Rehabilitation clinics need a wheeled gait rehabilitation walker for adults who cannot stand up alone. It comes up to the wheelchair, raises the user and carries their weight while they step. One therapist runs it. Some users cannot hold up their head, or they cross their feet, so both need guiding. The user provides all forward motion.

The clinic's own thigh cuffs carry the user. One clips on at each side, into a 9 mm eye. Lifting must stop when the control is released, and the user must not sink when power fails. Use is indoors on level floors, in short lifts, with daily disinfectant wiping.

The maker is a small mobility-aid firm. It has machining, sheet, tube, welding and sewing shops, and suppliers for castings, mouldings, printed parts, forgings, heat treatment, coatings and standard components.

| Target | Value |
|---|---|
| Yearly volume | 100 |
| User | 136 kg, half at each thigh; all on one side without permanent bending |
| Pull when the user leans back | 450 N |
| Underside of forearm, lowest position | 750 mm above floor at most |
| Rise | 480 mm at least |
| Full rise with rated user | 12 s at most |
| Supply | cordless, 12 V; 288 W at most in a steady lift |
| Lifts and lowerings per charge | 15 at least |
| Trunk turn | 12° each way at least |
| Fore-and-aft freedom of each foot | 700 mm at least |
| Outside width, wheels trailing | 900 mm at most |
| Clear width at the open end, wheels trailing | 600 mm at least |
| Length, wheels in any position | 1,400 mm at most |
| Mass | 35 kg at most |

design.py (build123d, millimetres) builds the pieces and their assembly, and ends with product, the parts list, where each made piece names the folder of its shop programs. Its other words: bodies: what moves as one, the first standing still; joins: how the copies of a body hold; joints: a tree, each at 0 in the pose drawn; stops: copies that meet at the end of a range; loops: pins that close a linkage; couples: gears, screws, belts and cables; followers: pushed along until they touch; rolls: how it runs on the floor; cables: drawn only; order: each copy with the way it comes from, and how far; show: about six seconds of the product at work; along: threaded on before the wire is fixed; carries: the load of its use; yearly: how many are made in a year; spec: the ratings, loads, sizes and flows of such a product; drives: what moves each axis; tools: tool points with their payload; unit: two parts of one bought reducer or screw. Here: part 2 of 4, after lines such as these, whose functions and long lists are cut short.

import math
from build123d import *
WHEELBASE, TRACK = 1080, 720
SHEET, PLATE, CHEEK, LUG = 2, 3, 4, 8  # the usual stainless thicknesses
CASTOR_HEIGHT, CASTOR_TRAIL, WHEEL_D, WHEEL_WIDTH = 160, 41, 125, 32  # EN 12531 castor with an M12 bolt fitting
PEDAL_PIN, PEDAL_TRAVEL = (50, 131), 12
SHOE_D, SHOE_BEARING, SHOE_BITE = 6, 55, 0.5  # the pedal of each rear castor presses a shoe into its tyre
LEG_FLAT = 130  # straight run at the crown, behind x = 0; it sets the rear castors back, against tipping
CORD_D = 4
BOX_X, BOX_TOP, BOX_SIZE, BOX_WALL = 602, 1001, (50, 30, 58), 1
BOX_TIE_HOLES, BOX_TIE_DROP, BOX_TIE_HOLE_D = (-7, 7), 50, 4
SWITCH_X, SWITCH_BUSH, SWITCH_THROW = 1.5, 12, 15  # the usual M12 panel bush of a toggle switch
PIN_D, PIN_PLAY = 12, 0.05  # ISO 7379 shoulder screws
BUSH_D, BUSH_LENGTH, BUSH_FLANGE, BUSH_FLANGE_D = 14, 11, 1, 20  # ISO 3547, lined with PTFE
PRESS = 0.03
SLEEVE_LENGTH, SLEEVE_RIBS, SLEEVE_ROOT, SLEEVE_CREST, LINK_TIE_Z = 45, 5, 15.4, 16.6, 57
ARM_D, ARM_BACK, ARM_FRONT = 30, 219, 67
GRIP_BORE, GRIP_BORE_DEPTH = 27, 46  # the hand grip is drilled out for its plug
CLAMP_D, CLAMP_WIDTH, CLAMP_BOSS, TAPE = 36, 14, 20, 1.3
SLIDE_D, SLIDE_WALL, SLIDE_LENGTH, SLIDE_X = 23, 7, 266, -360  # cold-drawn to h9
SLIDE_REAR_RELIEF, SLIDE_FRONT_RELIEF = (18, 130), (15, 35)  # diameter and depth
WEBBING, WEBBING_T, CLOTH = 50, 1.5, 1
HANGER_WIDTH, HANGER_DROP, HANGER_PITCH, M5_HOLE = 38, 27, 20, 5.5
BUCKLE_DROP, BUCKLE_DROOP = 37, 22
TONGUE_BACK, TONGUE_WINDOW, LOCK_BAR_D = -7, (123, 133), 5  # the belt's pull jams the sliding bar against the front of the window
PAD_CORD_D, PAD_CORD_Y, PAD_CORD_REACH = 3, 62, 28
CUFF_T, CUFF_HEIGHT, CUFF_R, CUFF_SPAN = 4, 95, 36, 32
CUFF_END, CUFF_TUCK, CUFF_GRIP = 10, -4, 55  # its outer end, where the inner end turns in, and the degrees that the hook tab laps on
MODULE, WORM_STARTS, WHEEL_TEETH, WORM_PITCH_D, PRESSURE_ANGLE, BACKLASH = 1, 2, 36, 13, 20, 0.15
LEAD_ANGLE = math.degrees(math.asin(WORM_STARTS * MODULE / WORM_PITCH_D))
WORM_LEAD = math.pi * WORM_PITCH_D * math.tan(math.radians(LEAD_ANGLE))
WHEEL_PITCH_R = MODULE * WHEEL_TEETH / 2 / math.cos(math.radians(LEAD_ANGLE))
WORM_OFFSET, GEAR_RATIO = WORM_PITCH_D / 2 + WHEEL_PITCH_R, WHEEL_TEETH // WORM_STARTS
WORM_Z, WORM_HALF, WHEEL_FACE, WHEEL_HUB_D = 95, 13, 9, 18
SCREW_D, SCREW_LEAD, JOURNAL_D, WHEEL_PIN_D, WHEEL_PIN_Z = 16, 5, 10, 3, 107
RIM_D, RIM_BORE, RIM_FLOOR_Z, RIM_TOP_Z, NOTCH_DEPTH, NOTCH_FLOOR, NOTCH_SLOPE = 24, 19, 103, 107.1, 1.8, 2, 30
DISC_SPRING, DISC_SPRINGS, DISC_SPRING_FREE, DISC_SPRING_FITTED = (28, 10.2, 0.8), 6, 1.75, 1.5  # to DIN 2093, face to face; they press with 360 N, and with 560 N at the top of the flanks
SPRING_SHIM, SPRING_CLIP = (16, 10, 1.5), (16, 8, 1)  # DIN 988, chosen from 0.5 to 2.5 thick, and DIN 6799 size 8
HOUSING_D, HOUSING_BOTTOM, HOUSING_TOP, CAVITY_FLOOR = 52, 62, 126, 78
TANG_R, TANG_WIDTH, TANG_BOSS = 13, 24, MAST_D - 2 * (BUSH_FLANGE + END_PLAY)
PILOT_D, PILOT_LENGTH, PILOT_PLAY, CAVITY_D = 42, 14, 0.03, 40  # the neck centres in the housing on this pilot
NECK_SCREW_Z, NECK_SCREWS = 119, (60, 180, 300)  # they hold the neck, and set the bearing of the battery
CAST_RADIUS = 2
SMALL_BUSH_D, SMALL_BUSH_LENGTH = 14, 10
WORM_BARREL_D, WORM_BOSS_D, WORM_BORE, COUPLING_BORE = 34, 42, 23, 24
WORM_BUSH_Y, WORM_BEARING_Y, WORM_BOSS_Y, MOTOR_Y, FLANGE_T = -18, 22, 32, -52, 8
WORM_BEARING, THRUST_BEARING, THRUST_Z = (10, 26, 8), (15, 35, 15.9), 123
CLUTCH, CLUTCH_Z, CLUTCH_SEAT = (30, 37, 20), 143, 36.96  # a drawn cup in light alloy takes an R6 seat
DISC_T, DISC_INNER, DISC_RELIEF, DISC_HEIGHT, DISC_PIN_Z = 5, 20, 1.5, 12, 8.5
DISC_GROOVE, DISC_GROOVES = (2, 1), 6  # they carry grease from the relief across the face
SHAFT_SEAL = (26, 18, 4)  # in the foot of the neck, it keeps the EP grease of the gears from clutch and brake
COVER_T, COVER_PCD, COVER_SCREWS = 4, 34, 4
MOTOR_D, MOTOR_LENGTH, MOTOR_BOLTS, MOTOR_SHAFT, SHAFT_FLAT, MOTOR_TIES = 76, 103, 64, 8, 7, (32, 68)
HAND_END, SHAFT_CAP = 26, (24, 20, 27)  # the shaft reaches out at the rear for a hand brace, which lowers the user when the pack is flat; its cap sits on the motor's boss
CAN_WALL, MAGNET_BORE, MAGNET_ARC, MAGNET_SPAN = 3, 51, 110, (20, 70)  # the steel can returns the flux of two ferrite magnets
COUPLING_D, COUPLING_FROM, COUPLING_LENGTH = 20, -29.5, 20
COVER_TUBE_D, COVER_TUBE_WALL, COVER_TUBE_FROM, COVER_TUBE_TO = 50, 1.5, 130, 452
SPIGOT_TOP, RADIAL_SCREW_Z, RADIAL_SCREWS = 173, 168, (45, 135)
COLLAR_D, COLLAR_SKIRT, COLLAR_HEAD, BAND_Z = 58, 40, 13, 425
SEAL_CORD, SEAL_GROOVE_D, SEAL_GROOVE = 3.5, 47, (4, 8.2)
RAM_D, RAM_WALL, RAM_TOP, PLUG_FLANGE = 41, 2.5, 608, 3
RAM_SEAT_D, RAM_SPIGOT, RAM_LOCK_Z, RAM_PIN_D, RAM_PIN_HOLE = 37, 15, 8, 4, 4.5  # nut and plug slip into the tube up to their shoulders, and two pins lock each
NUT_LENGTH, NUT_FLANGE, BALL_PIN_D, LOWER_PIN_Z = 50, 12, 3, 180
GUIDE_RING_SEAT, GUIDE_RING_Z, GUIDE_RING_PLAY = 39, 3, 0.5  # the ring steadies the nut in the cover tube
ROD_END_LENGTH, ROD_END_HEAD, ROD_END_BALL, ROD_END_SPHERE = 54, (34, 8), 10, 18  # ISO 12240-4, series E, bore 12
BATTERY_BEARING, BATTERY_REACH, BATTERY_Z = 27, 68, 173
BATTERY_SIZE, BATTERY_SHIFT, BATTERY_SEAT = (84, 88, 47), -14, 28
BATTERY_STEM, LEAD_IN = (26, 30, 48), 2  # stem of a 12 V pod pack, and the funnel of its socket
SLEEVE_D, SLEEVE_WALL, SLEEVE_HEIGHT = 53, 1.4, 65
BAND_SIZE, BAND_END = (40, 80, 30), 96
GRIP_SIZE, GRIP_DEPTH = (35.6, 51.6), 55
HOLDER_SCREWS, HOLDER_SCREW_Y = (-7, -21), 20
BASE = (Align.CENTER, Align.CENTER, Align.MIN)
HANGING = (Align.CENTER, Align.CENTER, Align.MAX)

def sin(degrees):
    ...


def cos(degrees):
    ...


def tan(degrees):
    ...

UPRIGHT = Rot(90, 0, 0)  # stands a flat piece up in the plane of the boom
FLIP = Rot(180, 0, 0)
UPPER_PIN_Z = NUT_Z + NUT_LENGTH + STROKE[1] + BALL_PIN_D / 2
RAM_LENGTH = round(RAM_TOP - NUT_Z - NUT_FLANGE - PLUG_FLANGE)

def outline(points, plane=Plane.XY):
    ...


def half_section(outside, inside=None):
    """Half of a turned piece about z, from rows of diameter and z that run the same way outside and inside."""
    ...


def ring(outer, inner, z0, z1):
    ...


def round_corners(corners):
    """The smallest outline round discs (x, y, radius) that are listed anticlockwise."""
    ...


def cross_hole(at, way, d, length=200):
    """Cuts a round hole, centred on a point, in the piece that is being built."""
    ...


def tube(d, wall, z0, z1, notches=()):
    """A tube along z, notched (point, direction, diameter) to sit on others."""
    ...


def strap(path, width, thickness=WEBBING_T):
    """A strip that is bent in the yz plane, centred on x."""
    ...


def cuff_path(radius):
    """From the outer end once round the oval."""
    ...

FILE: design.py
CUFF_MIDDLE, CUFF_STRAP_R, CUFF_TAB_R = CUFF_R + CUFF_T / 2, CUFF_R + CUFF_T + WEBBING_T / 2, CUFF_R + CUFF_T + 1.5 * WEBBING_T
CUFF = ([*cuff_path(CUFF_MIDDLE), (CUFF_TUCK, 8 - CUFF_MIDDLE, 8), (CUFF_END + 12, 10 - CUFF_MIDDLE, 0)], CUFF_HEIGHT, CUFF_T)
CUFF_STRAP = ([*cuff_path(CUFF_STRAP_R), (CUFF_TUCK, -CUFF_STRAP_R, 0)], WEBBING, WEBBING_T)
# The hook tab is sewn on the outer end, crosses the opening, and closes on the loop strap beyond it
CUFF_TAB = ([(-CUFF_SPAN / 2 - CUFF_TAB_R * sin(CUFF_GRIP) - 2 * cos(CUFF_GRIP), 2 * sin(CUFF_GRIP) - CUFF_TAB_R * cos(CUFF_GRIP), 0),
             (-CUFF_SPAN / 2, 0, CUFF_TAB_R), (CUFF_SPAN / 2, 0, CUFF_TAB_R), (CUFF_SPAN / 2 + CUFF_TAB_R, 2, 0)], WEBBING, WEBBING_T)


def make_ankle_cuff():
    return strap(*CUFF)


def make_cuff_strap():
    return strap(*CUFF_STRAP)


def make_cuff_tab():
    return strap(*CUFF_TAB)


# ================================================================ actuator
WORM_CENTRE = Vector(-WORM_OFFSET, 0, WORM_Z)
COVER_HOLES = [(COVER_PCD / 2 * cos(45 + 90 * k), COVER_PCD / 2 * sin(45 + 90 * k)) for k in range(COVER_SCREWS)]
# Bores along the worm: diameter, from y, to y
WORM_BORES = [(COUPLING_BORE, MOTOR_Y, WORM_BUSH_Y - SMALL_BUSH_LENGTH), (SMALL_BUSH_D, WORM_BUSH_Y - SMALL_BUSH_LENGTH, WORM_BUSH_Y),
              (WORM_BORE, WORM_BUSH_Y, WORM_BEARING_Y), (WORM_BEARING[1], WORM_BEARING_Y, WORM_BOSS_Y)]


def gear_housing_casting(stock=0):
    """The housing before it is bored, with this much stock on its machined faces."""
    with BuildPart() as part:
        revolve(half_section([(TANG_WIDTH, HOUSING_BOTTOM - 12), (HOUSING_D - 8, HOUSING_BOTTOM), (HOUSING_D, HOUSING_BOTTOM + 12), (HOUSING_D, HOUSING_TOP + stock)]), Axis.Z)
        with BuildSketch(Plane.XZ):
            SlotCenterPoint((0, HOUSING_BOTTOM / 2), (0, 0), 2 * TANG_R)
        extrude(amount=TANG_WIDTH / 2, both=True)
        fillet(part.edges().filter_by(GeomType.HYPERBOLA), CAST_RADIUS)
        Cylinder(TANG_R, TANG_BOSS + 2 * stock, rotation=(90, 0, 0))
        for d, y0, y1 in ((WORM_BARREL_D, MOTOR_Y + FLANGE_T, WORM_BEARING_Y - 4), (WORM_BOSS_D, WORM_BEARING_Y - 4, WORM_BOSS_Y + stock)):
            with BuildSketch(Plane.XZ.offset(-y1)):
                with Locations((-WORM_OFFSET, WORM_Z)):
                    Circle(d / 2)
                    Rectangle(WORM_OFFSET, d, align=(Align.MIN, Align.CENTER))
            extrude(amount=y1 - y0)
        with BuildSketch(Plane.XZ.offset(-MOTOR_Y - FLANGE_T)):
            with Locations((-WORM_OFFSET, WORM_Z)):
                Circle(MOTOR_D / 2)
        extrude(amount=FLANGE_T + stock)
        on_barrel = lambda edge: edge.length < 60 and abs(edge.center().Z - WORM_Z) < WORM_BARREL_D / 2 + 0.1 and edge.center().X < 0.1
        corners = part.edges().filter_by(on_barrel)
        fillet([edge for edge in corners if abs(edge.center().Y - MOTOR_Y - FLANGE_T) < 0.1 or -HOUSING_D / 2 - 0.1 < edge.center().Y < -TANG_WIDTH / 2 - 5], CAST_RADIUS)
    return part.part


def make_gear_housing():
    with BuildPart() as part:
        add(gear_housing_casting())
        with Locations((0, 0, HOUSING_TOP)):
            Cylinder(PILOT_D / 2, PILOT_LENGTH + 1, align=HANGING, mode=Mode.SUBTRACT)
            Cone(PILOT_D / 2, PILOT_D / 2 + 0.5, 0.5, align=HANGING, mode=Mode.SUBTRACT)
            Cylinder(CAVITY_D / 2, HOUSING_TOP - CAVITY_FLOOR, align=HANGING, mode=Mode.SUBTRACT)
        with Locations((0, 0, CAVITY_FLOOR)):
            Cylinder(SMALL_BUSH_D / 2, SMALL_BUSH_LENGTH, align=HANGING, mode=Mode.SUBTRACT)
        for d, y0, y1 in WORM_BORES:
            cross_hole(WORM_CENTRE + (0, (y0 + y1) / 2, 0), (0, 1, 0), d, y1 - y0)
        cross_hole((0, 0, 0), (0, 1, 0), BUSH_D)
        for side in (-1, 1):
            cross_hole(WORM_CENTRE + (0, MOTOR_Y + FLANGE_T / 2, side * MOTOR_BOLTS / 2), (0, 1, 0), 5, FLANGE_T)
        for x, z in COVER_HOLES:
            cross_hole(WORM_CENTRE + (x, WORM_BOSS_Y, z), (0, 1, 0), 3, 2 * 8)
            cross_hole(WORM_CENTRE + (x, WORM_BOSS_Y, z), (0, 1, 0), 2.5, 2 * 10)
        radial_holes(4.5, NECK_SCREW_Z, NECK_SCREWS)
    return part.part


SPIGOT_D = COVER_TUBE_D - 2 * COVER_TUBE_WALL - 0.3
NECK_BOTTOM, NECK_PILOT, NECK_BORE, NECK_RELIEF = HOUSING_TOP - PILOT_LENGTH, PILOT_D - PILOT_PLAY, 24, 30
NECK_OUTSIDE = [(NECK_PILOT - 2, NECK_BOTTOM), (NECK_PILOT, NECK_BOTTOM + 1), (NECK_PILOT, HOUSING_TOP), (HOUSING_D, HOUSING_TOP), (HOUSING_D, COVER_TUBE_FROM),
                (SPIGOT_D, COVER_TUBE_FROM), (SPIGOT_D, SPIGOT_TOP - 1), (SPIGOT_D - 2, SPIGOT_TOP)]
SEAL_SEAT = [(SHAFT_SEAL[0] + 0.6, NECK_BOTTOM), (SHAFT_SEAL[0], NECK_BOTTOM + 0.5), (SHAFT_SEAL[0], NECK_BOTTOM + 0.5 + SHAFT_SEAL[2]), (NECK_BORE, NECK_BOTTOM + 0.5 + SHAFT_SEAL[2])]
NECK_INSIDE = [(NECK_BORE, THRUST_Z - 1), (NECK_RELIEF, THRUST_Z - 1), (NECK_RELIEF, THRUST_Z), (THRUST_BEARING[1], THRUST_Z), (THRUST_BEARING[1], CLUTCH_Z - 0.3),
               (THRUST_BEARING[1] + 0.6, CLUTCH_Z), (CLUTCH_SEAT, CLUTCH_Z), (CLUTCH_SEAT, SPIGOT_TOP - 0.5), (CLUTCH_SEAT + 1, SPIGOT_TOP)]
NECK_GROOVE = (37, THRUST_Z + THRUST_BEARING[2], THRUST_Z + THRUST_BEARING[2] + 1.6)  # DIN 472, bore 35
CLUTCH_GROOVE = (38.2, CLUTCH_Z + CLUTCH[2], CLUTCH_Z + CLUTCH[2] + 1.6)  # snap ring SB 37


def radial_holes(d, z, bearings=RADIAL_SCREWS):
    for bearing in bearings:
        way = Vector(cos(bearing), sin(bearing), 0)
        cross_hole(way * 20 + (0, 0, z), way, d, 20)


def make_neck():
    with BuildPart() as part:
        revolve(half_section(NECK_OUTSIDE, SEAL_SEAT + NECK_INSIDE), Axis.Z)
        for d, z0, z1 in (NECK_GROOVE, CLUTCH_GROOVE):
            revolve(ring(d, 0, z0, z1), Axis.Z, mode=Mode.SUBTRACT)
        radial_holes(4, RADIAL_SCREW_Z)
        radial_holes(4, NECK_SCREW_Z, NECK_SCREWS)
    return part.part


DRUM_TOP, DRUM_SEAT, DRUM_RACE, DRUM_SHOULDER, DRUM_BORE = CLUTCH_Z + CLUTCH[2], THRUST_BEARING[0] + 0.01, CLUTCH[0] - 0.01, 21, JOURNAL_D + 0.5
DRUM_OUTSIDE = [(DRUM_SEAT - 1, THRUST_Z), (DRUM_SEAT, THRUST_Z + 0.5), (DRUM_SEAT, NECK_GROOVE[1]), (DRUM_SHOULDER, NECK_GROOVE[1]), (DRUM_SHOULDER, CLUTCH_Z),
                (DRUM_RACE - 2, CLUTCH_Z), (DRUM_RACE, CLUTCH_Z + 1), (DRUM_RACE, DRUM_TOP)]
DRUM_BUSH_Z, DRUM_ROOT_R = DRUM_TOP - SMALL_BUSH_LENGTH - 1, 1
DRUM_INSIDE = [(DRUM_BORE, THRUST_Z), (DRUM_BORE, DRUM_BUSH_Z), (SMALL_BUSH_D, DRUM_BUSH_Z), (SMALL_BUSH_D, DRUM_TOP - 0.5), (SMALL_BUSH_D + 1, DRUM_TOP)]
DISC_OUTSIDE = [(CLUTCH[0], 0), (CLUTCH[0], DISC_T), (WHEEL_HUB_D, DISC_T), (WHEEL_HUB_D, DISC_HEIGHT - 0.5), (WHEEL_HUB_D - 1, DISC_HEIGHT)]


def make_brake_drum():
    with BuildPart() as part:
        revolve(half_section(DRUM_OUTSIDE, DRUM_INSIDE), Axis.Z)
        fillet(part.edges().filter_by(GeomType.CIRCLE).filter_by(lambda edge: edge.radius == DRUM_SHOULDER / 2).sort_by(Axis.Z)[-1], DRUM_ROOT_R)
    return part.part


def make_brake_disc():
    with BuildPart() as part:
        revolve(half_section(DISC_OUTSIDE), Axis.Z)
        Cylinder(DISC_INNER / 2, DISC_RELIEF, align=BASE, mode=Mode.SUBTRACT)
        with PolarLocations(DISC_INNER / 2, DISC_GROOVES):
            Box(DISC_INNER, *DISC_GROOVE, align=BASE, mode=Mode.SUBTRACT)
        Hole(JOURNAL_D / 2)
        cross_hole((0, 0, DISC_PIN_Z), (0, 1, 0), WHEEL_PIN_D)
    return part.part


COVER_SPIGOT = WORM_BOSS_Y - WORM_BEARING_Y - WORM_BEARING[2]
WORM_COVER_OUTSIDE = [(WORM_BEARING[1] - 0.7, -COVER_SPIGOT), (WORM_BEARING[1] - 0.1, 0.3 - COVER_SPIGOT), (WORM_BEARING[1] - 0.1, 0), (WORM_BOSS_D, 0),
                      (WORM_BOSS_D, COVER_T - 0.5), (WORM_BOSS_D - 1, COVER_T)]
WORM_COVER_RECESS = (22, 2)

def make_worm_cover():
    with BuildPart() as part:
        revolve(half_section(WORM_COVER_OUTSIDE), Axis.Z)
        revolve(ring(WORM_COVER_RECESS[0], 0, -COVER_SPIGOT, WORM_COVER_RECESS[1]), Axis.Z, mode=Mode.SUBTRACT)
        with Locations(*COVER_HOLES):
            Hole(3.4 / 2)
    return part.part


WORM_D, WORM_ROOT_D, WORM_SHANK, WORM_CREST, WORM_SHOULDER = WORM_PITCH_D + 2 * MODULE, WORM_PITCH_D - 2.5 * MODULE, 10.3, 9, 13
WORM_END, WORM_TAIL = COUPLING_FROM - COUPLING_LENGTH / 2 + 0.5, WORM_BEARING_Y + WORM_BEARING[2] + 3
WORM_JOURNAL, WORM_SEAT = JOURNAL_D - 0.04, WORM_BEARING[0] + 0.01
WORM_OUTSIDE = [(MOTOR_SHAFT - 1, WORM_END), (MOTOR_SHAFT, WORM_END + 0.5), (MOTOR_SHAFT, COUPLING_FROM), (WORM_JOURNAL - 1, COUPLING_FROM), (WORM_JOURNAL, COUPLING_FROM + 0.5),
                (WORM_JOURNAL, WORM_BUSH_Y + 0.5), (WORM_SHANK, WORM_BUSH_Y + 1.5), (WORM_SHANK, -WORM_HALF), (WORM_D, -WORM_CREST), (WORM_D, WORM_CREST), (WORM_SHANK, WORM_HALF),
                (WORM_SHANK, WORM_BEARING_Y - 4), (WORM_SHOULDER, WORM_BEARING_Y - 2), (WORM_SHOULDER, WORM_BEARING_Y), (WORM_SEAT, WORM_BEARING_Y), (WORM_SEAT, WORM_TAIL - 0.5), (WORM_SEAT - 1, WORM_TAIL)]
WORM_GROOVE = (7, WORM_BEARING_Y + WORM_BEARING[2], WORM_BEARING_Y + WORM_BEARING[2] + 0.95)  # DIN 6799, size 7
WORM_GAP = 0.7  # width of the thread's gap at its root


def make_worm():
    flank = (WORM_D / 2 + 0.3 - WORM_ROOT_D / 2) * tan(PRESSURE_ANGLE) + WORM_GAP / 2
    gap = outline([(WORM_ROOT_D / 2, -WORM_GAP / 2), (WORM_D / 2 + 0.3, -flank), (WORM_D / 2 + 0.3, flank), (WORM_ROOT_D / 2, WORM_GAP / 2)], Plane.XZ)
    turn = Solid.sweep(gap.face(), Wire([Edge.make_helix(WORM_LEAD, WORM_LEAD, WORM_PITCH_D / 2)]), is_frenet=True)
    with BuildPart() as part:
        revolve(half_section(WORM_OUTSIDE), Axis.Z)
        for k in range(-7, 5):
            add(Pos(0, 0, (k / WORM_STARTS + 0.25) * WORM_LEAD) * Rot(0, 0, 90) * turn, mode=Mode.SUBTRACT)
        revolve(ring(WORM_D, *WORM_GROOVE), Axis.Z, mode=Mode.SUBTRACT)
        with Locations((SHAFT_FLAT - MOTOR_SHAFT / 2, 0, COUPLING_FROM)):
            Box(MOTOR_SHAFT, MOTOR_SHAFT, COUPLING_LENGTH, align=(Align.MIN, Align.CENTER, Align.MAX), mode=Mode.SUBTRACT)
    return part.part


WHEEL_TOP, WHEEL_SEAT, WHEEL_ROOT_R = round(RIM_TOP_Z - WORM_Z, 1), RIM_FLOOR_Z - WORM_Z, 1
WHEEL_OUTSIDE = [(2 * (WHEEL_PITCH_R + MODULE), -WHEEL_FACE / 2), (2 * (WHEEL_PITCH_R + MODULE), WHEEL_FACE / 2), (RIM_D, WHEEL_FACE / 2),
                 (RIM_D, WHEEL_TOP - 0.3), (RIM_D - 0.6, WHEEL_TOP)]
RIM_INSIDE, RIM_ROOT_R = [(RIM_BORE + 0.6, WHEEL_TOP), (RIM_BORE, WHEEL_TOP - 0.3), (RIM_BORE, WHEEL_SEAT)], 0.6
NOTCH_Z = WHEEL_TOP - NOTCH_DEPTH
NOTCH_RUN = NOTCH_DEPTH / tan(NOTCH_SLOPE)
NOTCH_X = round((WHEEL_PIN_Z - WORM_Z - NOTCH_Z) / tan(NOTCH_SLOPE) - WHEEL_PIN_D / 2 / sin(NOTCH_SLOPE), 2)  # foot of the flank that lies against the pin
NOTCH = [(NOTCH_X - NOTCH_RUN, WHEEL_TOP), (NOTCH_X, NOTCH_Z), (NOTCH_X + NOTCH_FLOOR, NOTCH_Z), (NOTCH_X + NOTCH_FLOOR, WHEEL_TOP)]
SPRING_FOOT_Z = WORM_Z - WHEEL_FACE / 2 - DISC_SPRINGS * DISC_SPRING_FITTED
SPRING_CLIP_Z = SPRING_FOOT_Z - SPRING_SHIM[2] - SPRING_CLIP[2]
DRIVE_COLLAR_HEIGHT = round(THRUST_Z - RIM_FLOOR_Z - 0.2, 1)  # the play under the bearing leaves all the thrust to the brake
DRIVE_COLLAR_OUTSIDE = [(WHEEL_HUB_D - 0.6, 0), (WHEEL_HUB_D, 0.3), (WHEEL_HUB_D, DRIVE_COLLAR_HEIGHT - 1.5), (WHEEL_HUB_D - 1, DRIVE_COLLAR_HEIGHT)]


def wheel_teeth():
    base = WHEEL_PITCH_R * math.cos(math.atan(tan(PRESSURE_ANGLE) / cos(LEAD_ANGLE)))
    root, tip = WHEEL_PITCH_R - 1.25 * MODULE, WHEEL_PITCH_R + MODULE
    involute = lambda r: math.degrees(math.tan(math.acos(base / r)) - math.acos(base / r))
    half = lambda r: 90 / WHEEL_TEETH - math.degrees(BACKLASH / 2 / WHEEL_PITCH_R) + involute(WHEEL_PITCH_R) - involute(max(r, base))
    radii = [base + (tip - base) * k / 4 for k in range(5)]
    with BuildSketch() as sketch:
        with BuildLine():
            for k in range(WHEEL_TEETH):
                at = lambda r, side, tooth=k: Vector(r, 0).rotate(Axis.Z, 360 * tooth / WHEEL_TEETH + side * half(r))
                Line(at(root, -1), at(base, -1))
                Spline(*[at(r, -1) for r in radii])
                RadiusArc(at(tip, -1), at(tip, 1), -tip)
                Spline(*[at(r, 1) for r in reversed(radii)])
                Line(at(base, 1), at(root, 1))
                RadiusArc(at(root, 1), at(root, -1, k + 1), -root)
        make_face()
    return sketch.sketch


def make_worm_wheel():
    # Hardened steel like its worm, and run in with it; the housing is packed for life with 20 g of EP grease with MoS2, below the shaft seal
    twist = math.degrees(WHEEL_FACE * tan(LEAD_ANGLE) / WHEEL_PITCH_R)
    with BuildPart() as part:
        add(Solid.extrude_linear_with_rotation(Pos(0, 0, -WHEEL_FACE / 2) * Rot(0, 0, -twist / 2) * wheel_teeth().face(), (0, 0, -WHEEL_FACE / 2), (0, 0, WHEEL_FACE), twist))
        revolve(half_section(WHEEL_OUTSIDE[2:]), Axis.Z)
        fillet(part.edges().filter_by(GeomType.CIRCLE).filter_by(lambda edge: edge.radius == RIM_D / 2).sort_by(Axis.Z)[0], WHEEL_ROOT_R)
        Hole(JOURNAL_D / 2)
        revolve(half_section(RIM_INSIDE), Axis.Z, mode=Mode.SUBTRACT)
        fillet(part.edges().filter_by(GeomType.CIRCLE).filter_by(lambda edge: edge.radius == RIM_BORE / 2).sort_by(Axis.Z)[0], RIM_ROOT_R)
        for turn in (0, 180):
            extrude(Rot(0, 0, turn) * outline(NOTCH, Plane.XZ), RIM_D, dir=(0, cos(turn), 0), mode=Mode.SUBTRACT)
    return part.part


def make_drive_collar():
    # Seats the wheel, runs in the shaft seal, and takes any pull on the screw to the thrust bearing
    with BuildPart() as part:
        revolve(half_section(DRIVE_COLLAR_OUTSIDE), Axis.Z)
        Hole(JOURNAL_D / 2)
        cross_hole((0, 0, WHEEL_PIN_Z - RIM_FLOOR_Z), (0, 1, 0), WHEEL_PIN_D)
    return part.part


COVER_TUBE = (COVER_TUBE_D, COVER_TUBE_WALL, 0, COVER_TUBE_TO - COVER_TUBE_FROM)
BATTERY_SLEEVE = (SLEEVE_D, SLEEVE_WALL, 0, SLEEVE_HEIGHT)


def screwed_tube(sizes):
    with BuildPart() as part:
        add(tube(*sizes))
        radial_holes(4.5, RADIAL_SCREW_Z - COVER_TUBE_FROM)
    return part.part


def make_cover_tube():
    return screwed_tube(COVER_TUBE)


def make_battery_sleeve():
    return screwed_tube(BATTERY_SLEEVE)


COLLAR_OUTSIDE = [(COLLAR_D - 1, -COLLAR_SKIRT), (COLLAR_D, 0.5 - COLLAR_SKIRT), (COLLAR_D, COLLAR_HEAD - 8), (COLLAR_D - 5, COLLAR_HEAD)]
COLLAR_BORE = COVER_TUBE_D - 0.08
COLLAR_INSIDE = [(COLLAR_BORE + 1, -COLLAR_SKIRT), (COLLAR_BORE, 0.5 - COLLAR_SKIRT), (COLLAR_BORE, 0), (RAM_D + 1.3, 0), (RAM_D + 0.3, 0.5), (RAM_D + 0.3, COLLAR_HEAD)]


def make_guide_collar():
    with BuildPart() as part:
        revolve(half_section(COLLAR_OUTSIDE, COLLAR_INSIDE), Axis.Z)
        revolve(ring(SEAL_GROOVE_D, 0, *SEAL_GROOVE), Axis.Z, mode=Mode.SUBTRACT)
    return part.part


RAM_SEAT_DEPTH, RAM_FIT = RAM_SPIGOT + 1, RAM_SEAT_D - 0.05
RAM_LOCKS = (RAM_LOCK_Z, RAM_LENGTH - RAM_LOCK_Z)
RAM_INSIDE = [(RAM_SEAT_D + 0.6, 0), (RAM_SEAT_D, 0.3), (RAM_SEAT_D, RAM_SEAT_DEPTH), (RAM_D - 2 * RAM_WALL, RAM_SEAT_DEPTH + 0.5)]


def make_output_tube():
    with BuildPart() as part:
        revolve(half_section([(RAM_D, 0), (RAM_D, RAM_LENGTH)], [*RAM_INSIDE, *[(d, RAM_LENGTH - z) for d, z in reversed(RAM_INSIDE)]]), Axis.Z)
        for z in RAM_LOCKS:
            cross_hole((0, 0, z), (0, 1, 0), RAM_PIN_D + 0.2)
    return part.part


PLUG_OUTSIDE = [(RAM_FIT - 2, -RAM_SPIGOT), (RAM_FIT, 1 - RAM_SPIGOT), (RAM_FIT, 0), (RAM_D, 0), (RAM_D, PLUG_FLANGE - 1), (RAM_D - 2, PLUG_FLANGE)]


def ram_pin_holes(z):
    for side in (-1, 1):
        cross_hole((0, side * RAM_FIT / 2, z), (0, 1, 0), RAM_PIN_D, 2 * RAM_PIN_HOLE)


def make_tube_plug():
    with BuildPart() as part:
        revolve(half_section(PLUG_OUTSIDE), Axis.Z)
        Hole(12 / 2)
        ram_pin_holes(-RAM_LOCK_Z)
    return part.part


GUIDE_RING_D, GUIDE_RING_HEIGHT = COVER_TUBE_D - 2 * COVER_TUBE_WALL - GUIDE_RING_PLAY, NUT_FLANGE - GUIDE_RING_Z - 0.2
GUIDE_RING_OUTSIDE = [(GUIDE_RING_D - 1, 0), (GUIDE_RING_D, 0.5), (GUIDE_RING_D, GUIDE_RING_HEIGHT - 0.5), (GUIDE_RING_D - 1, GUIDE_RING_HEIGHT)]
GUIDE_RING_BORE = GUIDE_RING_SEAT + 0.1


def make_guide_ring():
    with BuildPart() as part:
        revolve(half_section(GUIDE_RING_OUTSIDE), Axis.Z)
        Hole(GUIDE_RING_BORE / 2)
    return part.part


# ================================================================ battery holder
BAND_Y = BAND_SIZE[1] / 2 - BAND_END


def make_battery_band():
    width, length, height = BAND_SIZE
    with BuildPart() as part:
        with BuildSketch():
            with Locations((0, BAND_Y)):
                RectangleRounded(width, length, 1.5 * SHEET)
                RectangleRounded(width - 2 * SHEET, length - 2 * SHEET, SHEET / 2, mode=Mode.SUBTRACT)
            Circle(SLEEVE_D / 2, mode=Mode.SUBTRACT)
        extrude(amount=-height)
        for z in HOLDER_SCREWS:
            cross_hole((width / 2, HOLDER_SCREW_Y - BATTERY_REACH, z), (1, 0, 0), 3.2, 4 * SHEET)
    return part.part


STEM_FLOOR, HOLDER_FLOOR = BATTERY_SEAT - BATTERY_STEM[2] - 3, 5
CONTACT_X, CONTACT_T, CONTACT_WIDTH, CONTACT_TIP = BATTERY_STEM[0] / 2 + 2.4, 0.8, 6.3, STEM_FLOOR - 16
# Each contact is a bow whose heel and toe lie on the wall of the socket. The battery's stem flattens it by 0.9, with 20 N
CONTACT_HEEL, CONTACT_SPAN, CONTACT_PRELOAD, TERMINAL = STEM_FLOOR + 3.7, 40, 0.9, (0.3, 9, 30)
TAB_SPREAD = 9  # the tabs are cranked inward, so that their insulated receptacles have room
FUSE_Y, FUSE_SIZE, FUSE_TABS, FUSE_BLADE = -18, (24, 7, 24), (-9.5, 9.5), (10.9, 3.8, 8.8)  # ISO 8820-3 mini blade
LATCH_Z = BATTERY_SEAT - 7


def make_battery_holder():
    width, length, _ = BATTERY_SIZE
    front = BATTERY_SHIFT - length / 2
    with BuildPart() as part:
        with BuildSketch():
            RectangleRounded(*GRIP_SIZE, 4)
        extrude(amount=-BAND_SIZE[2])
        with BuildSketch():
            RectangleRounded(*GRIP_SIZE, 13)
        extrude(amount=-GRIP_DEPTH)
        with BuildSketch():
            with Locations((0, -2)):
                RectangleRounded(BAND_SIZE[0] + 8, GRIP_SIZE[1] + 12, 10)
        with BuildSketch(Plane.XY.offset(12)):
            with Locations((0, BATTERY_SHIFT)):
                RectangleRounded(width, length, 20)
        loft()
        with BuildSketch(Plane.XY.offset(12)):
            with Locations((0, BATTERY_SHIFT)):
                RectangleRounded(width, length, 20)
        extrude(amount=BATTERY_SEAT - 12)
        with Locations(*[(x, front, 10) for x in (-9, 9)]):
            Box(3, 6, BATTERY_SEAT - 10, align=BASE)  # guard ribs
        with Locations((0, front, 10)):
            Box(18, 6, 3, align=BASE)
        for side in (-1, 1):
            with BuildSketch(Plane.XY.offset(12)):
                with Locations((side * (width / 2 - 4), BATTERY_SHIFT)):
                    RectangleRounded(18, length - 26, 8)
            extrude(amount=3)  # ledges under the latches
        wing = round_corners([(12, front + 2, 3.5), (width / 2 - 4, front + 14, 9), (12, front + 18, 3)])
        for half in (wing, mirror(wing, Plane.YZ, mode=Mode.PRIVATE)):
            extrude(Pos(0, 0, BATTERY_SEAT) * half, 11, dir=(0, 0, -1))  # wings that guard the front corners
        cross_hole((-15, front, 9), (0, 1, 0), 5, 16)  # recess beside the ribs
        with Locations((0, -GRIP_SIZE[1] / 2, -BAND_SIZE[2])):
            Box(1, 1, GRIP_DEPTH, align=HANGING, mode=Mode.SUBTRACT)  # seam of the grip
        with Locations(*[(side * width / 2, BATTERY_SHIFT, LATCH_Z) for side in (-1, 1)]):
            Box(4, 26, 4, align=HANGING, mode=Mode.SUBTRACT)  # catches for the battery's latches
        with BuildSketch(Plane.XY.offset(BATTERY_SEAT)):
            with Locations((0, BATTERY_SHIFT)):
                RectangleRounded(width - 8, length - 6, 17)
            RectangleRounded(BATTERY_STEM[0] + 9, BATTERY_STEM[1] + 9, 12, mode=Mode.SUBTRACT)
        extrude(amount=13.5 - BATTERY_SEAT, mode=Mode.SUBTRACT)  # hollow under the battery
        with BuildSketch(Plane.XY.offset(STEM_FLOOR)):
            RectangleRounded(BATTERY_STEM[0] + 0.8, BATTERY_STEM[1] + 0.8, 8)
            Rectangle(2 * CONTACT_X + CONTACT_T, CONTACT_WIDTH + 1.5)
        extrude(amount=2 * GRIP_DEPTH, mode=Mode.SUBTRACT)
        with BuildSketch(Plane.XY.offset(BATTERY_SEAT)):
            RectangleRounded(BATTERY_STEM[0] + 0.8 + 2 * LEAD_IN, BATTERY_STEM[1] + 0.8 + 2 * LEAD_IN, 8 + LEAD_IN)
        extrude(amount=-3 * LEAD_IN, taper=25, mode=Mode.SUBTRACT)
        with BuildSketch(Plane.XY.offset(STEM_FLOOR - HOLDER_FLOOR)):
            RectangleRounded(2 * CONTACT_X, 26, 4)
        extrude(amount=-GRIP_DEPTH, mode=Mode.SUBTRACT)  # wiring room
        with Locations(*[(side * TAB_SPREAD, 0, STEM_FLOOR) for side in (-1, 1)]):
            Box(CONTACT_T + 0.3, CONTACT_WIDTH + 0.3, 12, mode=Mode.SUBTRACT)
        with Locations((0, FUSE_Y, -GRIP_DEPTH)):
            Box(FUSE_SIZE[0] + 0.5, FUSE_SIZE[1] + 0.5, FUSE_SIZE[2], align=BASE, mode=Mode.SUBTRACT)
        for z in HOLDER_SCREWS:
            cross_hole((GRIP_SIZE[0] / 2, HOLDER_SCREW_Y, z), (1, 0, 0), 2.3, 2 * 10)
    return part.part


# ================================================================ bought parts
def hexagon(flats, z0, z1):
    """A chamfered hexagon, added to the piece that is being built."""
    with BuildPart(mode=Mode.PRIVATE) as part:
        with BuildSketch(Plane.XY.offset(z0)):
            RegularPolygon(flats / 2, 6, major_radius=False)
        extrude(amount=z1 - z0)
        edge = min(0.06 * flats, (z1 - z0) / 3)
        revolve(half_section([(flats, z0), (1.16 * flats, z0 + edge), (1.16 * flats, z1 - edge), (flats, z1)]), Axis.Z, mode=Mode.INTERSECT)
    add(part.part)


def make_nut(d, flats, height, collar=0):
    with BuildPart() as part:
        hexagon(flats, 0, height)
        if collar:
            revolve(half_section([(0.94 * flats, height), (0.94 * flats, height + collar / 2), (0.8 * flats, height + collar)]), Axis.Z)
        Hole(d / 2)
    return part.part


def make_ring(outer, inner, height):
    with BuildPart() as part:
        revolve(ring(outer, inner, 0, height), Axis.Z)
    return part.part


def screw(shank, head, key):
    """Shank and head are rows of diameter and z; the head has a hexagon socket."""
    with BuildPart() as part:
        revolve(half_section(shank + head), Axis.Z)
        with BuildSketch(Plane.XY.offset(head[-1][1])):
            RegularPolygon(key / 2, 6, major_radius=False)
        extrude(amount=-0.55 * head[-1][1], mode=Mode.SUBTRACT)
    return part.part


def threaded(d, length):
    return [(d - 0.8, -length), (d, 0.4 - length), (d, 0)]


def make_cap_screw(d, length, head, key):
    return screw(threaded(d, length), [(head, 0), (head, 0.9 * d), (head - 0.18 * d, d)], key)


def make_hexagon_bolt(d, length, flats, height):
    with BuildPart() as part:
        revolve(half_section(threaded(d, length)), Axis.Z)
        hexagon(flats, 0, height)
        revolve(half_section([(0.65 * flats, height - 0.6), (0.75 * flats, height)]), Axis.Z, mode=Mode.SUBTRACT)  # indented head
    return part.part


def make_button_screw(d, length, key):
    return screw(threaded(d, length), [(1.9 * d, 0), (1.9 * d, 0.1 * d), (1.6 * d, 0.33 * d), (0.85 * d, 0.55 * d)], key)


def make_pan_screw(d, length, pointed=False):
    shank = [(0.6, -length), (d, 0.8 * d - length), (d, 0)] if pointed else threaded(d, length)
    with BuildPart() as part:
        revolve(half_section(shank + [(1.9 * d, 0), (1.9 * d, 0.4 * d), (1.2 * d, 0.76 * d)]), Axis.Z)
        with BuildSketch(Plane.XY.offset(0.76 * d)):
            Rectangle(d, 0.2 * d)
            Rectangle(0.2 * d, d)
        extrude(amount=-0.4 * d, mode=Mode.SUBTRACT)
    return part.part


SHOULDER_THREAD = 16


def make_shoulder_screw(length):
    end = -length - SHOULDER_THREAD
    return screw([(8.5, end), (10, end + 0.8), (10, -length), (PIN_D - PIN_PLAY, -length), (PIN_D - PIN_PLAY, 0)], [(18, 0), (18, 8), (16, 9)], 6)


def make_flanged_bush(bore, outside, length, flange, thickness):
    with BuildPart() as part:
        revolve(half_section([(outside - 0.6, -length), (outside + PRESS, 0.5 - length), (outside + PRESS, 0), (flange, 0), (flange, thickness)]), Axis.Z)
        Hole(bore / 2)
    return part.part


def make_pin(d, length, bore=0):
    with BuildPart() as part:
        revolve(half_section([(0.8 * d, 0), (d, 0.1 * d), (d, length - 0.1 * d), (0.8 * d, length)]), Axis.Z)
        if bore:
            Hole(bore / 2)
    return part.part


def make_clip(outer, inner, height, gap):
    with BuildPart() as part:
        revolve(ring(outer, inner, 0, height), Axis.Z)
        Box(outer, gap, 3 * height, align=(Align.MIN, Align.CENTER, Align.CENTER), mode=Mode.SUBTRACT)
    return part.part


def make_castor_head():
    with BuildPart() as part:
        revolve(half_section([(38, 134), (42, 139.9), (24, 139.9), (24, 143.1), (53, 143.1), (55, 145), (55, 150), (52, 153), (47, 154), (45, 158), (40, CASTOR_HEIGHT)]), Axis.Z)
        with Locations((0, 0, CASTOR_HEIGHT)):
            Hole(12 / 2)
    return part.part


def make_castor_fork():
    axle = (CASTOR_TRAIL, WHEEL_D / 2)
    with BuildPart() as part:
        extrude(Plane.XZ * round_corners([(*axle, 17), (58, 112, 3), (55, 140, 3), (-3, 140, 3), (-2, 118, 4)]), 22.5, both=True)
        with Locations((0, 0, 140)):
            Box(200, 40, 140, align=HANGING, mode=Mode.SUBTRACT)
        revolve(half_section([(49, 126), (55, 133), (55, 143)], [(45, 126), (50, 133), (50, 140), (0, 140), (0, 143)]), Axis.Z)
        cross_hole((0, 0, 140), (0, 0, 1), 24.2, 10)
        cross_hole((PEDAL_PIN[0], 0, PEDAL_PIN[1]), (0, 1, 0), 5.1)
        for side in (-1, 1):
            cross_hole((33, side * 22.5, 96), (0, 1, 0), 9, 2)  # dimple
            with Locations(Plane((axle[0], 0, axle[1]), z_dir=(0, side, 0))):
                add(castor_guard())
    return part.part


def castor_guard():
    """Half of the axle, with its thread guard and nut."""
    with BuildPart() as part:
        revolve(half_section([(8, 0), (8, 16.2), (92, 16.2), (92, 17), (84, 18.5), (30, 20.5), (8, 20.5), (8, 30)]), Axis.Z)
        hexagon(13, 22.5, 28)
    return part.part


def make_castor_wheel():
    half = WHEEL_WIDTH / 2
    with BuildPart() as part:
        with BuildSketch(Plane.XZ):
            with BuildLine():
                Polyline((WHEEL_D / 2 - 9, half - 1), (47, half), (4.05, half), (4.05, -half), (47, -half), (WHEEL_D / 2 - 9, 1 - half))
                ThreePointArc((WHEEL_D / 2 - 9, 1 - half), (WHEEL_D / 2, 0), (WHEEL_D / 2 - 9, half - 1))
            make_face()
        revolve(axis=Axis.Z)
    return part.part


def make_castor_pedal():
    knee, toe = (68, 143), (114, 126)
    tread = [(59, 143), knee, toe, (126, 135), (127, 133.5), (114.5, 123.5), (68, 141), (59, 141)]
    with BuildPart() as part:
        extrude(outline(tread, Plane.XZ), 24.7, both=True)
        for y in (22.7, -24.7):
            extrude(outline([(44, 141), (59, 143), knee, toe, (112, 120), (62, 117), (44, 124)], Plane.XZ.offset(y)), 2, dir=(0, -1, 0))
        extrude(outline([(78, 138.5), (95, 139), (97, 131.5)], Plane.XZ), 9, both=True)
        cross_hole((107, 0, 128), (0.35, 0, 1), 3, 10)
        with Locations((PEDAL_PIN[0], 0, PEDAL_PIN[1])):
            Cylinder(2.5, 52, rotation=(90, 0, 0))
    return part.part


def make_brake_castor_pedal():
    pin, reach = Vector(PEDAL_PIN[0], 0, PEDAL_PIN[1]), (WHEEL_D + SHOE_D) / 2 - SHOE_BITE
    pressed = Vector(CASTOR_TRAIL + reach * cos(SHOE_BEARING), 0, WHEEL_D / 2 + reach * sin(SHOE_BEARING))
    with BuildPart() as part:
        add(make_castor_pedal())
        with Locations(pin + (pressed - pin).rotate(Axis.Y, -PEDAL_TRAVEL)):
            Cylinder(SHOE_D / 2, 47, rotation=(90, 0, 0))
    return part.part


GROMMET_BEARING, GROMMET_Z = -66, MOTOR_LENGTH - 11
MOTOR_GROMMET = Rot(0, 0, GROMMET_BEARING) * Pos(MOTOR_D / 2 + 2, 0, GROMMET_Z)


def make_motor_can():
    bore = MOTOR_D - 2 * CAN_WALL
    with BuildPart() as part:
        revolve(half_section([(COUPLING_BORE - 0.1, -2), (COUPLING_BORE - 0.1, 0), (MOTOR_D, 0), (MOTOR_D, MOTOR_LENGTH - 4)],
                             [(MOTOR_SHAFT + 0.05, -2), (MOTOR_SHAFT + 0.05, 10), (22, 10), (22, 4), (bore, 4), (bore, MOTOR_LENGTH - 4)]), Axis.Z)
        for turn in (0, 180):
            revolve(Rot(0, 0, turn - MAGNET_ARC / 2) * ring(bore, MAGNET_BORE, *MAGNET_SPAN), Axis.Z, MAGNET_ARC)  # magnets
        with Locations(MOTOR_GROMMET):
            Box(8, 8, 12, align=(Align.CENTER, Align.MAX, Align.CENTER))
        for side in (-1, 1):
            cross_hole((0, side * MOTOR_BOLTS / 2, MOTOR_LENGTH / 2), (0, 0, 1), M5_HOLE)
    return part.part


def make_motor_cap():
    z = MOTOR_LENGTH
    with BuildPart() as part:
        revolve(half_section([(MOTOR_D, z - 4), (MOTOR_D, z - 2.5), (MOTOR_D - 1, z - 2), (MOTOR_D - 6, z - 2), (MOTOR_D - 8, z), (38, z), (32, z + 4), (SHAFT_CAP[1], z + 4), (SHAFT_CAP[1], z + 10), (SHAFT_CAP[1] - 2, z + 11)]), Axis.Z)
        cross_hole((0, 0, z), (0, 0, 1), MOTOR_SHAFT + 0.05, 24)
        for side in (-1, 1):
            cross_hole((0, side * MOTOR_BOLTS / 2, MOTOR_LENGTH / 2), (0, 0, 1), M5_HOLE)
    return part.part


MOTOR_SHAFT_END = MOTOR_Y - COUPLING_FROM + COUPLING_LENGTH / 2 + 0.5


def make_motor_armature():
    with BuildPart() as part:
        revolve(half_section([(MOTOR_SHAFT, MOTOR_SHAFT_END), (MOTOR_SHAFT, 10.1), (30, 10.1), (44, 14), (44, 20), (50, 20), (50, 70), (44, 70), (40, 79), (22, 79), (22, MOTOR_LENGTH - 4.1),
                              (MOTOR_SHAFT, MOTOR_LENGTH - 4.1), (MOTOR_SHAFT, MOTOR_LENGTH + HAND_END)]), Axis.Z)
        with Locations((SHAFT_FLAT - MOTOR_SHAFT / 2, 0, -2.5)):
            Box(MOTOR_SHAFT, MOTOR_SHAFT, COUPLING_LENGTH, align=(Align.MIN, Align.CENTER, Align.MAX), mode=Mode.SUBTRACT)
    return part.part


def make_shaft_cap():
    outer, bore, height = SHAFT_CAP
    with BuildPart() as part:
        revolve(half_section([(outer, 0), (outer, height - 1), (outer - 2, height)], [(bore, 0), (bore, height - 2), (0, height - 2), (0, height)]), Axis.Z)
    return part.part


def make_coupling():
    with BuildPart() as part:
        with BuildSketch():
            Circle(COUPLING_D / 2)
            Circle(MOTOR_SHAFT / 2, mode=Mode.SUBTRACT)
            with Locations((SHAFT_FLAT - MOTOR_SHAFT / 2, 0)):
                Rectangle(2, MOTOR_SHAFT, align=(Align.MIN, Align.CENTER))
        extrude(amount=-COUPLING_LENGTH)
    return part.part


def make_ball_screw():
    journal, shoulder, bottom, top = JOURNAL_D - 0.03, DRUM_TOP + DISC_HEIGHT, CAVITY_FLOOR - SMALL_BUSH_LENGTH + 1, round(UPPER_PIN_Z) + 7
    with BuildPart() as part:
        revolve(half_section([(journal - 1, bottom), (journal, bottom + 0.5), (journal, shoulder), (SCREW_D, shoulder), (SCREW_D, top - 1), (SCREW_D - 2, top)]), Axis.Z)
        for z, d in ((WHEEL_PIN_Z, WHEEL_PIN_D), (DRUM_TOP + DISC_PIN_Z, WHEEL_PIN_D), (LOWER_PIN_Z, BALL_PIN_D), (UPPER_PIN_Z, BALL_PIN_D)):
            cross_hole((0, 0, z), (0, 1, 0), d)
        revolve(ring(SCREW_D, SPRING_CLIP[1], SPRING_CLIP_Z, SPRING_CLIP_Z + SPRING_CLIP[2] + 0.05), Axis.Z, mode=Mode.SUBTRACT)
    return part.part


def make_disc_spring():
    """As it sits, squeezed from its free height; the rim is uppermost."""
    (outer, inner, thickness), half = DISC_SPRING, DISC_SPRING_FITTED / 2
    with BuildPart() as part:
        revolve(half_section([(outer, half - thickness), (outer, half)], [(inner, -half), (inner, thickness - half)]), Axis.Z)
    return part.part


def make_shaft_seal():
    """Its lip looks down at the gears, and is drawn before the collar spreads it."""
    outer, inner, height = SHAFT_SEAL
    with BuildPart() as part:
        revolve(half_section([(outer + 0.2, 0), (outer + 0.2, height - 0.5), (outer - 0.6, height)],
                             [(outer - 2, 0), (outer - 2, height - 1), (inner + 3, height - 1), (inner + 1.5, 0.5), (inner + 0.3, 0.3), (inner - 0.4, 1), (inner + 1, height)]), Axis.Z)
    return part.part


BALL_D = 3.5
CAGE_RIB = (SCREW_D + 10, SCREW_D + 5, 1.5, 3.5)  # keeps the cage in the nut


def make_ball_nut():
    with BuildPart() as part:
        revolve(half_section([(RAM_D, 0), (RAM_D, GUIDE_RING_Z), (GUIDE_RING_SEAT, GUIDE_RING_Z), (GUIDE_RING_SEAT, NUT_FLANGE), (RAM_FIT, NUT_FLANGE),
                              (RAM_FIT, NUT_FLANGE + RAM_SPIGOT - 1), (33, NUT_FLANGE + RAM_SPIGOT), (33, NUT_LENGTH)]), Axis.Z)
        Hole(SCREW_D / 2 + BALL_D)
        revolve(ring(*CAGE_RIB), Axis.Z, mode=Mode.SUBTRACT)
        ram_pin_holes(NUT_FLANGE + RAM_LOCK_Z)
    return part.part


def make_ball_cage():
    orbit = (SCREW_D + BALL_D) / 2 + 0.02
    with BuildPart() as part:
        revolve(ring(SCREW_D + 5.5, SCREW_D + 1.5, 0, NUT_LENGTH), Axis.Z)
        revolve(ring(*CAGE_RIB), Axis.Z)
        with Locations(*[(orbit * cos(240 * k), orbit * sin(240 * k), 9 + SCREW_LEAD * 2 / 3 * k) for k in range(11)]):
            Sphere(BALL_D / 2)
    return part.part


def make_seal():
    """Four-lobed ring, before groove and tube squeeze it."""
    middle = (RAM_D + SEAL_GROOVE_D) / 4
    inner, outer, low, high = middle - SEAL_CORD / 2, middle + SEAL_CORD / 2, 0, SEAL_CORD
    with BuildPart() as part:
        revolve(outline([(inner, low), (inner + 0.9, low), (middle, low + 0.5), (outer - 0.9, low), (outer, low), (outer, low + 1), (outer - 0.5, high / 2), (outer, high - 1), (outer, high),
                         (outer - 0.9, high), (middle, high - 0.5), (inner + 0.9, high), (inner, high), (inner, high - 1), (inner + 0.5, high / 2), (inner, low + 1)], Plane.XZ), Axis.Z)
    return part.part


def make_band_clamp():
    with BuildPart() as part:
        revolve(ring(COLLAR_D + 1.4, COLLAR_D, -4, 4), Axis.Z)
        with Locations((0, COLLAR_D / 2 + 4.6, 0)):
            Cylinder(4.5, 20, rotation=(0, 90, 0))
    return part.part


def make_rod_end():
    with BuildPart() as part:
        Cylinder(ROD_END_HEAD[0] / 2, ROD_END_HEAD[1])
        with Locations(Plane(origin=(0, -ROD_END_LENGTH, 0), z_dir=(0, 1, 0))):
            Cylinder(6, ROD_END_LENGTH - ROD_END_HEAD[0] / 2 + 2, align=BASE)
        Sphere(ROD_END_SPHERE / 2 + 0.05, mode=Mode.SUBTRACT)
    return part.part

def make_rod_end_ball():
    with BuildPart() as part:
        Sphere(ROD_END_SPHERE / 2)
        Box(30, 30, ROD_END_BALL, mode=Mode.INTERSECT)
        Hole(PIN_D / 2)
    return part.part


TERMINALS = [Rot(0, 0, turn) * Pos((BATTERY_STEM[0] - TERMINAL[0]) / 2, 0, 2 - BATTERY_STEM[2]) for turn in (0, 180)]


def make_battery_terminal():
    with BuildPart() as part:
        Box(*TERMINAL, align=BASE)
    return part.part


def make_battery():
    width, length, height = BATTERY_SIZE
    with BuildPart() as part:
        with BuildSketch():
            with Locations((0, BATTERY_SHIFT)):
                RectangleRounded(width, length, 22)
        extrude(amount=height)
        fillet(part.faces().sort_by(Axis.Z)[-1].edges(), 7)
        with BuildSketch(Plane.XY.offset(16)):
            with Locations((0, BATTERY_SHIFT)):
                RectangleRounded(width + 2, length + 2, 23)
                RectangleRounded(width - 1.6, length - 1.6, 21.2, mode=Mode.SUBTRACT)
        extrude(amount=1, mode=Mode.SUBTRACT)
        with BuildSketch(Plane.XY.offset(height)):
            with Locations((0, BATTERY_SHIFT)):
                RectangleRounded(width - 26, length - 32, 5)
        extrude(amount=-0.6, mode=Mode.SUBTRACT)  # recess for its label
        with Locations(*[(x, BATTERY_SHIFT - length / 2, 0) for x in (-9, 9)]):
            Box(2.5, 6, height - 7, align=BASE)
        with Locations((0, BATTERY_SHIFT - length / 2, 0)):
            Box(18, 5, 22, align=BASE)
        with BuildSketch():
            RectangleRounded(*BATTERY_STEM[:2], 8)
        extrude(amount=-BATTERY_STEM[2])
        chamfer(part.faces().sort_by(Axis.Z)[0].edges(), 1)
        with Locations(*TERMINALS):
            Box(*TERMINAL, align=BASE, mode=Mode.SUBTRACT)
        with Locations(*[(x * width / 2, BATTERY_SHIFT + y * 16, 20) for x in (-1, 1) for y in (-1, 1)]):
            Cylinder(3.5, 14, align=BASE)  # guards beside the latches
    return part.part


def make_battery_latch():
    drop = BATTERY_SEAT - LATCH_Z
    with BuildPart() as part:
        extrude(outline([(0, 32), (1.5, 30), (1.5, -drop - 3), (0, -drop - 3), (-0.7, -drop - 0.8), (-0.7, -drop - 0.1), (0, -drop - 0.1)], Plane.XZ), 12, both=True)
    return part.part


def make_battery_contact():
    reach, barb, tab = CONTACT_X - BATTERY_STEM[0] / 2 - CONTACT_T / 2 + CONTACT_PRELOAD, STEM_FLOOR - HOLDER_FLOOR - 0.1, TAB_SPREAD - CONTACT_X
    with BuildPart() as part:
        add(strap([(tab, CONTACT_TIP, 0), (tab + 1.5, STEM_FLOOR - 0.3, -1.5), (-2.5, CONTACT_HEEL, 2.5), (12 - reach, CONTACT_HEEL + CONTACT_SPAN / 2, -12),
                   (-2.5, CONTACT_HEEL + CONTACT_SPAN, 2.5), (-0.5, CONTACT_HEEL + CONTACT_SPAN + 2.5, 0)], CONTACT_WIDTH, CONTACT_T))
        extrude(outline([(tab, barb), (tab - CONTACT_T - 0.3, barb), (tab, barb - 3)], Plane.YZ), 1.5, both=True)
        extrude(outline([(tab, STEM_FLOOR), (tab + 1, STEM_FLOOR + 1.2), (tab - CONTACT_T - 0.3, STEM_FLOOR)], Plane.YZ), 1.5, both=True)  # seats on the floor
    return part.part


def make_fuse_holder():
    with BuildPart() as part:
        Box(*FUSE_SIZE, align=BASE)
        Box(*FUSE_BLADE, mode=Mode.SUBTRACT)
        with Locations(*[(x, 0) for x in FUSE_TABS]):
            Box(0.8, CONTACT_WIDTH, 8, align=HANGING)
    return part.part


def make_fuse():
    with BuildPart() as part:
        Box(*FUSE_BLADE)
    return part.part


SWITCH_TERMINALS = [(x, y, -26) for x in (-5, 5) for y in (-4, 4)]


def make_switch():
    with BuildPart() as part:
        Box(32, 21, 20, align=HANGING)
        Cylinder(SWITCH_BUSH / 2, 11, align=BASE)
        with Locations(*SWITCH_TERMINALS):
            Box(0.8, 6.3, 6, align=BASE)
        with Locations((0, 0, 7)):
            Sphere(3.6, mode=Mode.SUBTRACT)
            Cone(2, 3.7, 4, align=BASE, mode=Mode.SUBTRACT)
    return part.part


def make_switch_lever():
    with BuildPart() as part:
        revolve(half_section([(3.6, 0), (3.6, 8), (8, 8), (10, 13), (10, 21), (8, 24), (4, 25)]), Axis.Z)
        Sphere(3.5)
    return part.part


def make_cable_tie(host_d, bundle_d, head_bearing):
    """Round a tube and the bundle that lies on its +x side."""
    corners = lambda grow: round_corners([(0, 0, host_d / 2 + grow), ((host_d + bundle_d) / 2, 0, bundle_d / 2 + grow)])
    with BuildPart() as part:
        extrude(corners(1.2), 2.4, both=True)
        with PolarLocations(host_d / 2 + 2.5, 1, head_bearing):
            Box(5, 6, 7)
        extrude(corners(0), 4, both=True, mode=Mode.SUBTRACT)
    return part.part


def make_box_tie():
    half = BOX_TIE_HOLES[1]
    loop = lambda grow: round_corners([(1 - half, 0.5 - BOX_WALL, 0.5 + grow), (half - 1, 0.5 - BOX_WALL, 0.5 + grow), (half - 4, 9.5, 3.5 + grow), (4 - half, 9.5, 3.5 + grow)])
    with BuildPart() as part:
        extrude(loop(1), 1.2, both=True)
        extrude(loop(0), 2, both=True, mode=Mode.SUBTRACT)
    return part.part


def make_link_tie():
    """Round the sleeve, with its head below and its tail left on."""
    head = (-SLEEVE_CREST / 2 - 2, 0, 0)
    with BuildPart() as part:
        revolve(ring(SLEEVE_CREST + 2, SLEEVE_CREST, -1.2, 1.2), Axis.Z)
        with Locations(head):
            Box(3.6, 4.5, 4.5)
        with Locations(Plane(head, x_dir=(0, 1, 0), z_dir=(-0.5, 0, -1))):
            Box(2.4, 1, 24, align=BASE)
    return part.part


CLAMP_SCREW_X = CLAMP_D / 2 + 2.5


def make_arm_clamp():
    with BuildPart() as part:
        Cylinder(CLAMP_D / 2, CLAMP_WIDTH, align=BASE)
        with Locations((CLAMP_SCREW_X, 0, CLAMP_WIDTH / 2)):
            Cylinder(5.5, CLAMP_BOSS, rotation=(90, 0, 0))
        Hole(ARM_D / 2)
        Box(CLAMP_D, 3, 3 * CLAMP_WIDTH, align=(Align.MIN, Align.CENTER, Align.CENTER), mode=Mode.SUBTRACT)
        cross_hole((CLAMP_SCREW_X, 0, CLAMP_WIDTH / 2), (0, 1, 0), 5, CLAMP_BOSS)
        cross_hole((CLAMP_SCREW_X, CLAMP_BOSS / 2, CLAMP_WIDTH / 2), (0, 1, 0), M5_HOLE, CLAMP_BOSS)
    return part.part


def make_grip_tape():
    """Wound in overlapping turns along the arm, over the joint, and some way along the cross tube."""
    def turns(z0, z1, count):
        step = (z1 - z0) / count
        return [(ARM_D + 2 * TAPE + d, z0 + k * step + z) for k in range(count) for d, z in ((-0.4, 0), (0.6, step - 1))] + [(ARM_D + 2 * TAPE - 0.4, z1)]

    with BuildPart() as part:
        revolve(half_section(turns(CLAMP_WIDTH + 1 - ARM_BACK, -26, 10) + [(ARM_D + 6, -10), (ARM_D + 7, 0), (ARM_D + 6, 10)] + turns(26, ARM_FRONT, 2)), Axis.Z)
        add(Rot(-90, 0, 0) * revolve(half_section(turns(0, 110, 6)), Axis.Z, mode=Mode.PRIVATE))
        cross_hole((0, 0, 0), (0, 0, 1), ARM_D, 3 * ARM_BACK)
        cross_hole((0, 100, 0), (0, 1, 0), ARM_D)
    return part.part


def make_pad_cord():
    """Once round the cross tube, with a knot and a tail; the other end is sewn into the pad."""
    knot = (0, ARM_D / 2 + 3.2, 0)
    with BuildPart() as part:
        Torus((ARM_D + PAD_CORD_D) / 2, PAD_CORD_D / 2)
        with Locations(Plane(knot, z_dir=(0, 1, 0.2))):
            Sphere(3)
        for heading, length in (((-1, -0.1, 0.15), PAD_CORD_REACH), ((1, 0, -0.6), 26)):
            with Locations(Plane(knot, z_dir=heading)):
                Cylinder(PAD_CORD_D / 2 - 0.1, length, align=BASE)
    return part.part


def make_tether_knot():
    """Two turns round the cord, and a short tail."""
    with BuildPart() as part:
        with Locations(*[(0, 0, side * 0.45 * CORD_D) for side in (-1, 1)]):
            Torus(CORD_D, CORD_D / 2)
        with Locations(Plane((CORD_D, 0, 0.45 * CORD_D), z_dir=(0.2, 0.4, 1))):
            Cylinder(CORD_D / 2 - 0.2, 13, align=BASE)
    return part.part


def make_end_plug():
    with BuildPart() as part:
        revolve(half_section([(GRIP_BORE - 1, -14), (GRIP_BORE, -12), (GRIP_BORE, 0), (ARM_D + 2, 0), (ARM_D + 1, 2), (ARM_D - 8, 4)]), Axis.Z)
    return part.part


def make_slide_plug():
    # Closes the rear end of a slide tube
    d, bore = SLIDE_D, SLIDE_REAR_RELIEF[0] + 0.1
    with BuildPart() as part:
        revolve(half_section([(bore - 1, -12), (bore, -10), (bore, 0), (d, 0), (d - 1, 1.5)], [(bore - 4, -12), (bore - 4, -1), (0, -1), (0, 1.5)]), Axis.Z)
    return part.part


BUCKLE_AXIS = Pos(0, -BUCKLE_DROP, 0) * Rot(0, 0, -BUCKLE_DROOP)


def make_buckle():
    """Seat-belt buckle on a cranked tang that leaves the hanger's eye free; the origin is the middle of its two holes, and its button looks toward +z."""
    heel = BUCKLE_AXIS * Pos(46, 0, 0)
    with BuildPart() as part:
        with BuildSketch():
            SlotCenterToCenter(HANGER_PITCH + 4, 16)
            add(round_corners([(HANGER_PITCH / 2 + 2, 0, 8), (heel.position.X, heel.position.Y, 7)]))
            with Locations((-HANGER_PITCH / 2, 0), (HANGER_PITCH / 2, 0)):
                Circle(M5_HOLE / 2, mode=Mode.SUBTRACT)
        extrude(amount=-SHEET)
        with Locations(BUCKLE_AXIS):
            add(buckle_case())
    return part.part


def buckle_case():
    with BuildPart() as part:
        extrude(Pos(0, 0, -6) * round_corners([(38, -8, 6), (70, -17, 8), (98, -20, 5), (98, 20, 5), (70, 17, 8), (38, 8, 6)]), 20, dir=(0, 0, 1))
        chamfer(part.faces().sort_by(Axis.Z)[-1].edges(), 3)
    return part.part


def make_buckle_button():
    with BuildPart() as part:
        with BuildSketch():
            RectangleRounded(24, 26, 5)
        extrude(amount=1.2)
    return part.part


LOCK_BAR_X = TONGUE_WINDOW[1] - WEBBING_T - LOCK_BAR_D / 2


def make_buckle_tongue():
    with BuildPart() as part:
        with Locations((103, 0, -1)):
            Box(12, 30, 2.5, align=(Align.MIN, Align.CENTER, Align.CENTER))
        with BuildSketch(Plane.XY.offset(TONGUE_BACK)):
            with Locations((126, 0)):
                RectangleRounded(30, 68, 3)
        extrude(amount=13)
        with Locations((sum(TONGUE_WINDOW) / 2, 0, TONGUE_BACK)):
            Box(TONGUE_WINDOW[1] - TONGUE_WINDOW[0], WEBBING + 3, 11.5, align=BASE, mode=Mode.SUBTRACT)
        fillet(part.edges().filter_by(Axis.Y).group_by(Axis.Z)[0].filter_by_position(Axis.X, *TONGUE_WINDOW), WEBBING_T)
        with BuildSketch(Plane.XZ):
            with Locations((LOCK_BAR_X - 0.5, 0)):
                SlotCenterToCenter(2, LOCK_BAR_D)
        extrude(amount=31, both=True, mode=Mode.SUBTRACT)
    return part.part


def make_buckle_bar():
    with BuildPart() as part:
        Cylinder(LOCK_BAR_D / 2, 61, rotation=(90, 0, 0))
    return part.part


# ================================================================ places
def pivot(x, z):
    return Pos(x, 0, z) * UPRIGHT


def both_faces(place, half):
    return [place * Pos(0, 0, half), place * FLIP * Pos(0, 0, half)]


def cheeks(place, gap, thickness=PLATE):
    return [place * Pos(0, 0, gap / 2), place * Pos(0, 0, -gap / 2 - thickness)]


ALONG_X, ALONG_Y = Rot(0, 90, 0), Rot(-90, 0, 0)
SIDES = (-1, 1)
CORNERS = [((x * WHEELBASE - LEG_FLAT) / 2, y * TRACK / 2) for y in SIDES for x in SIDES]
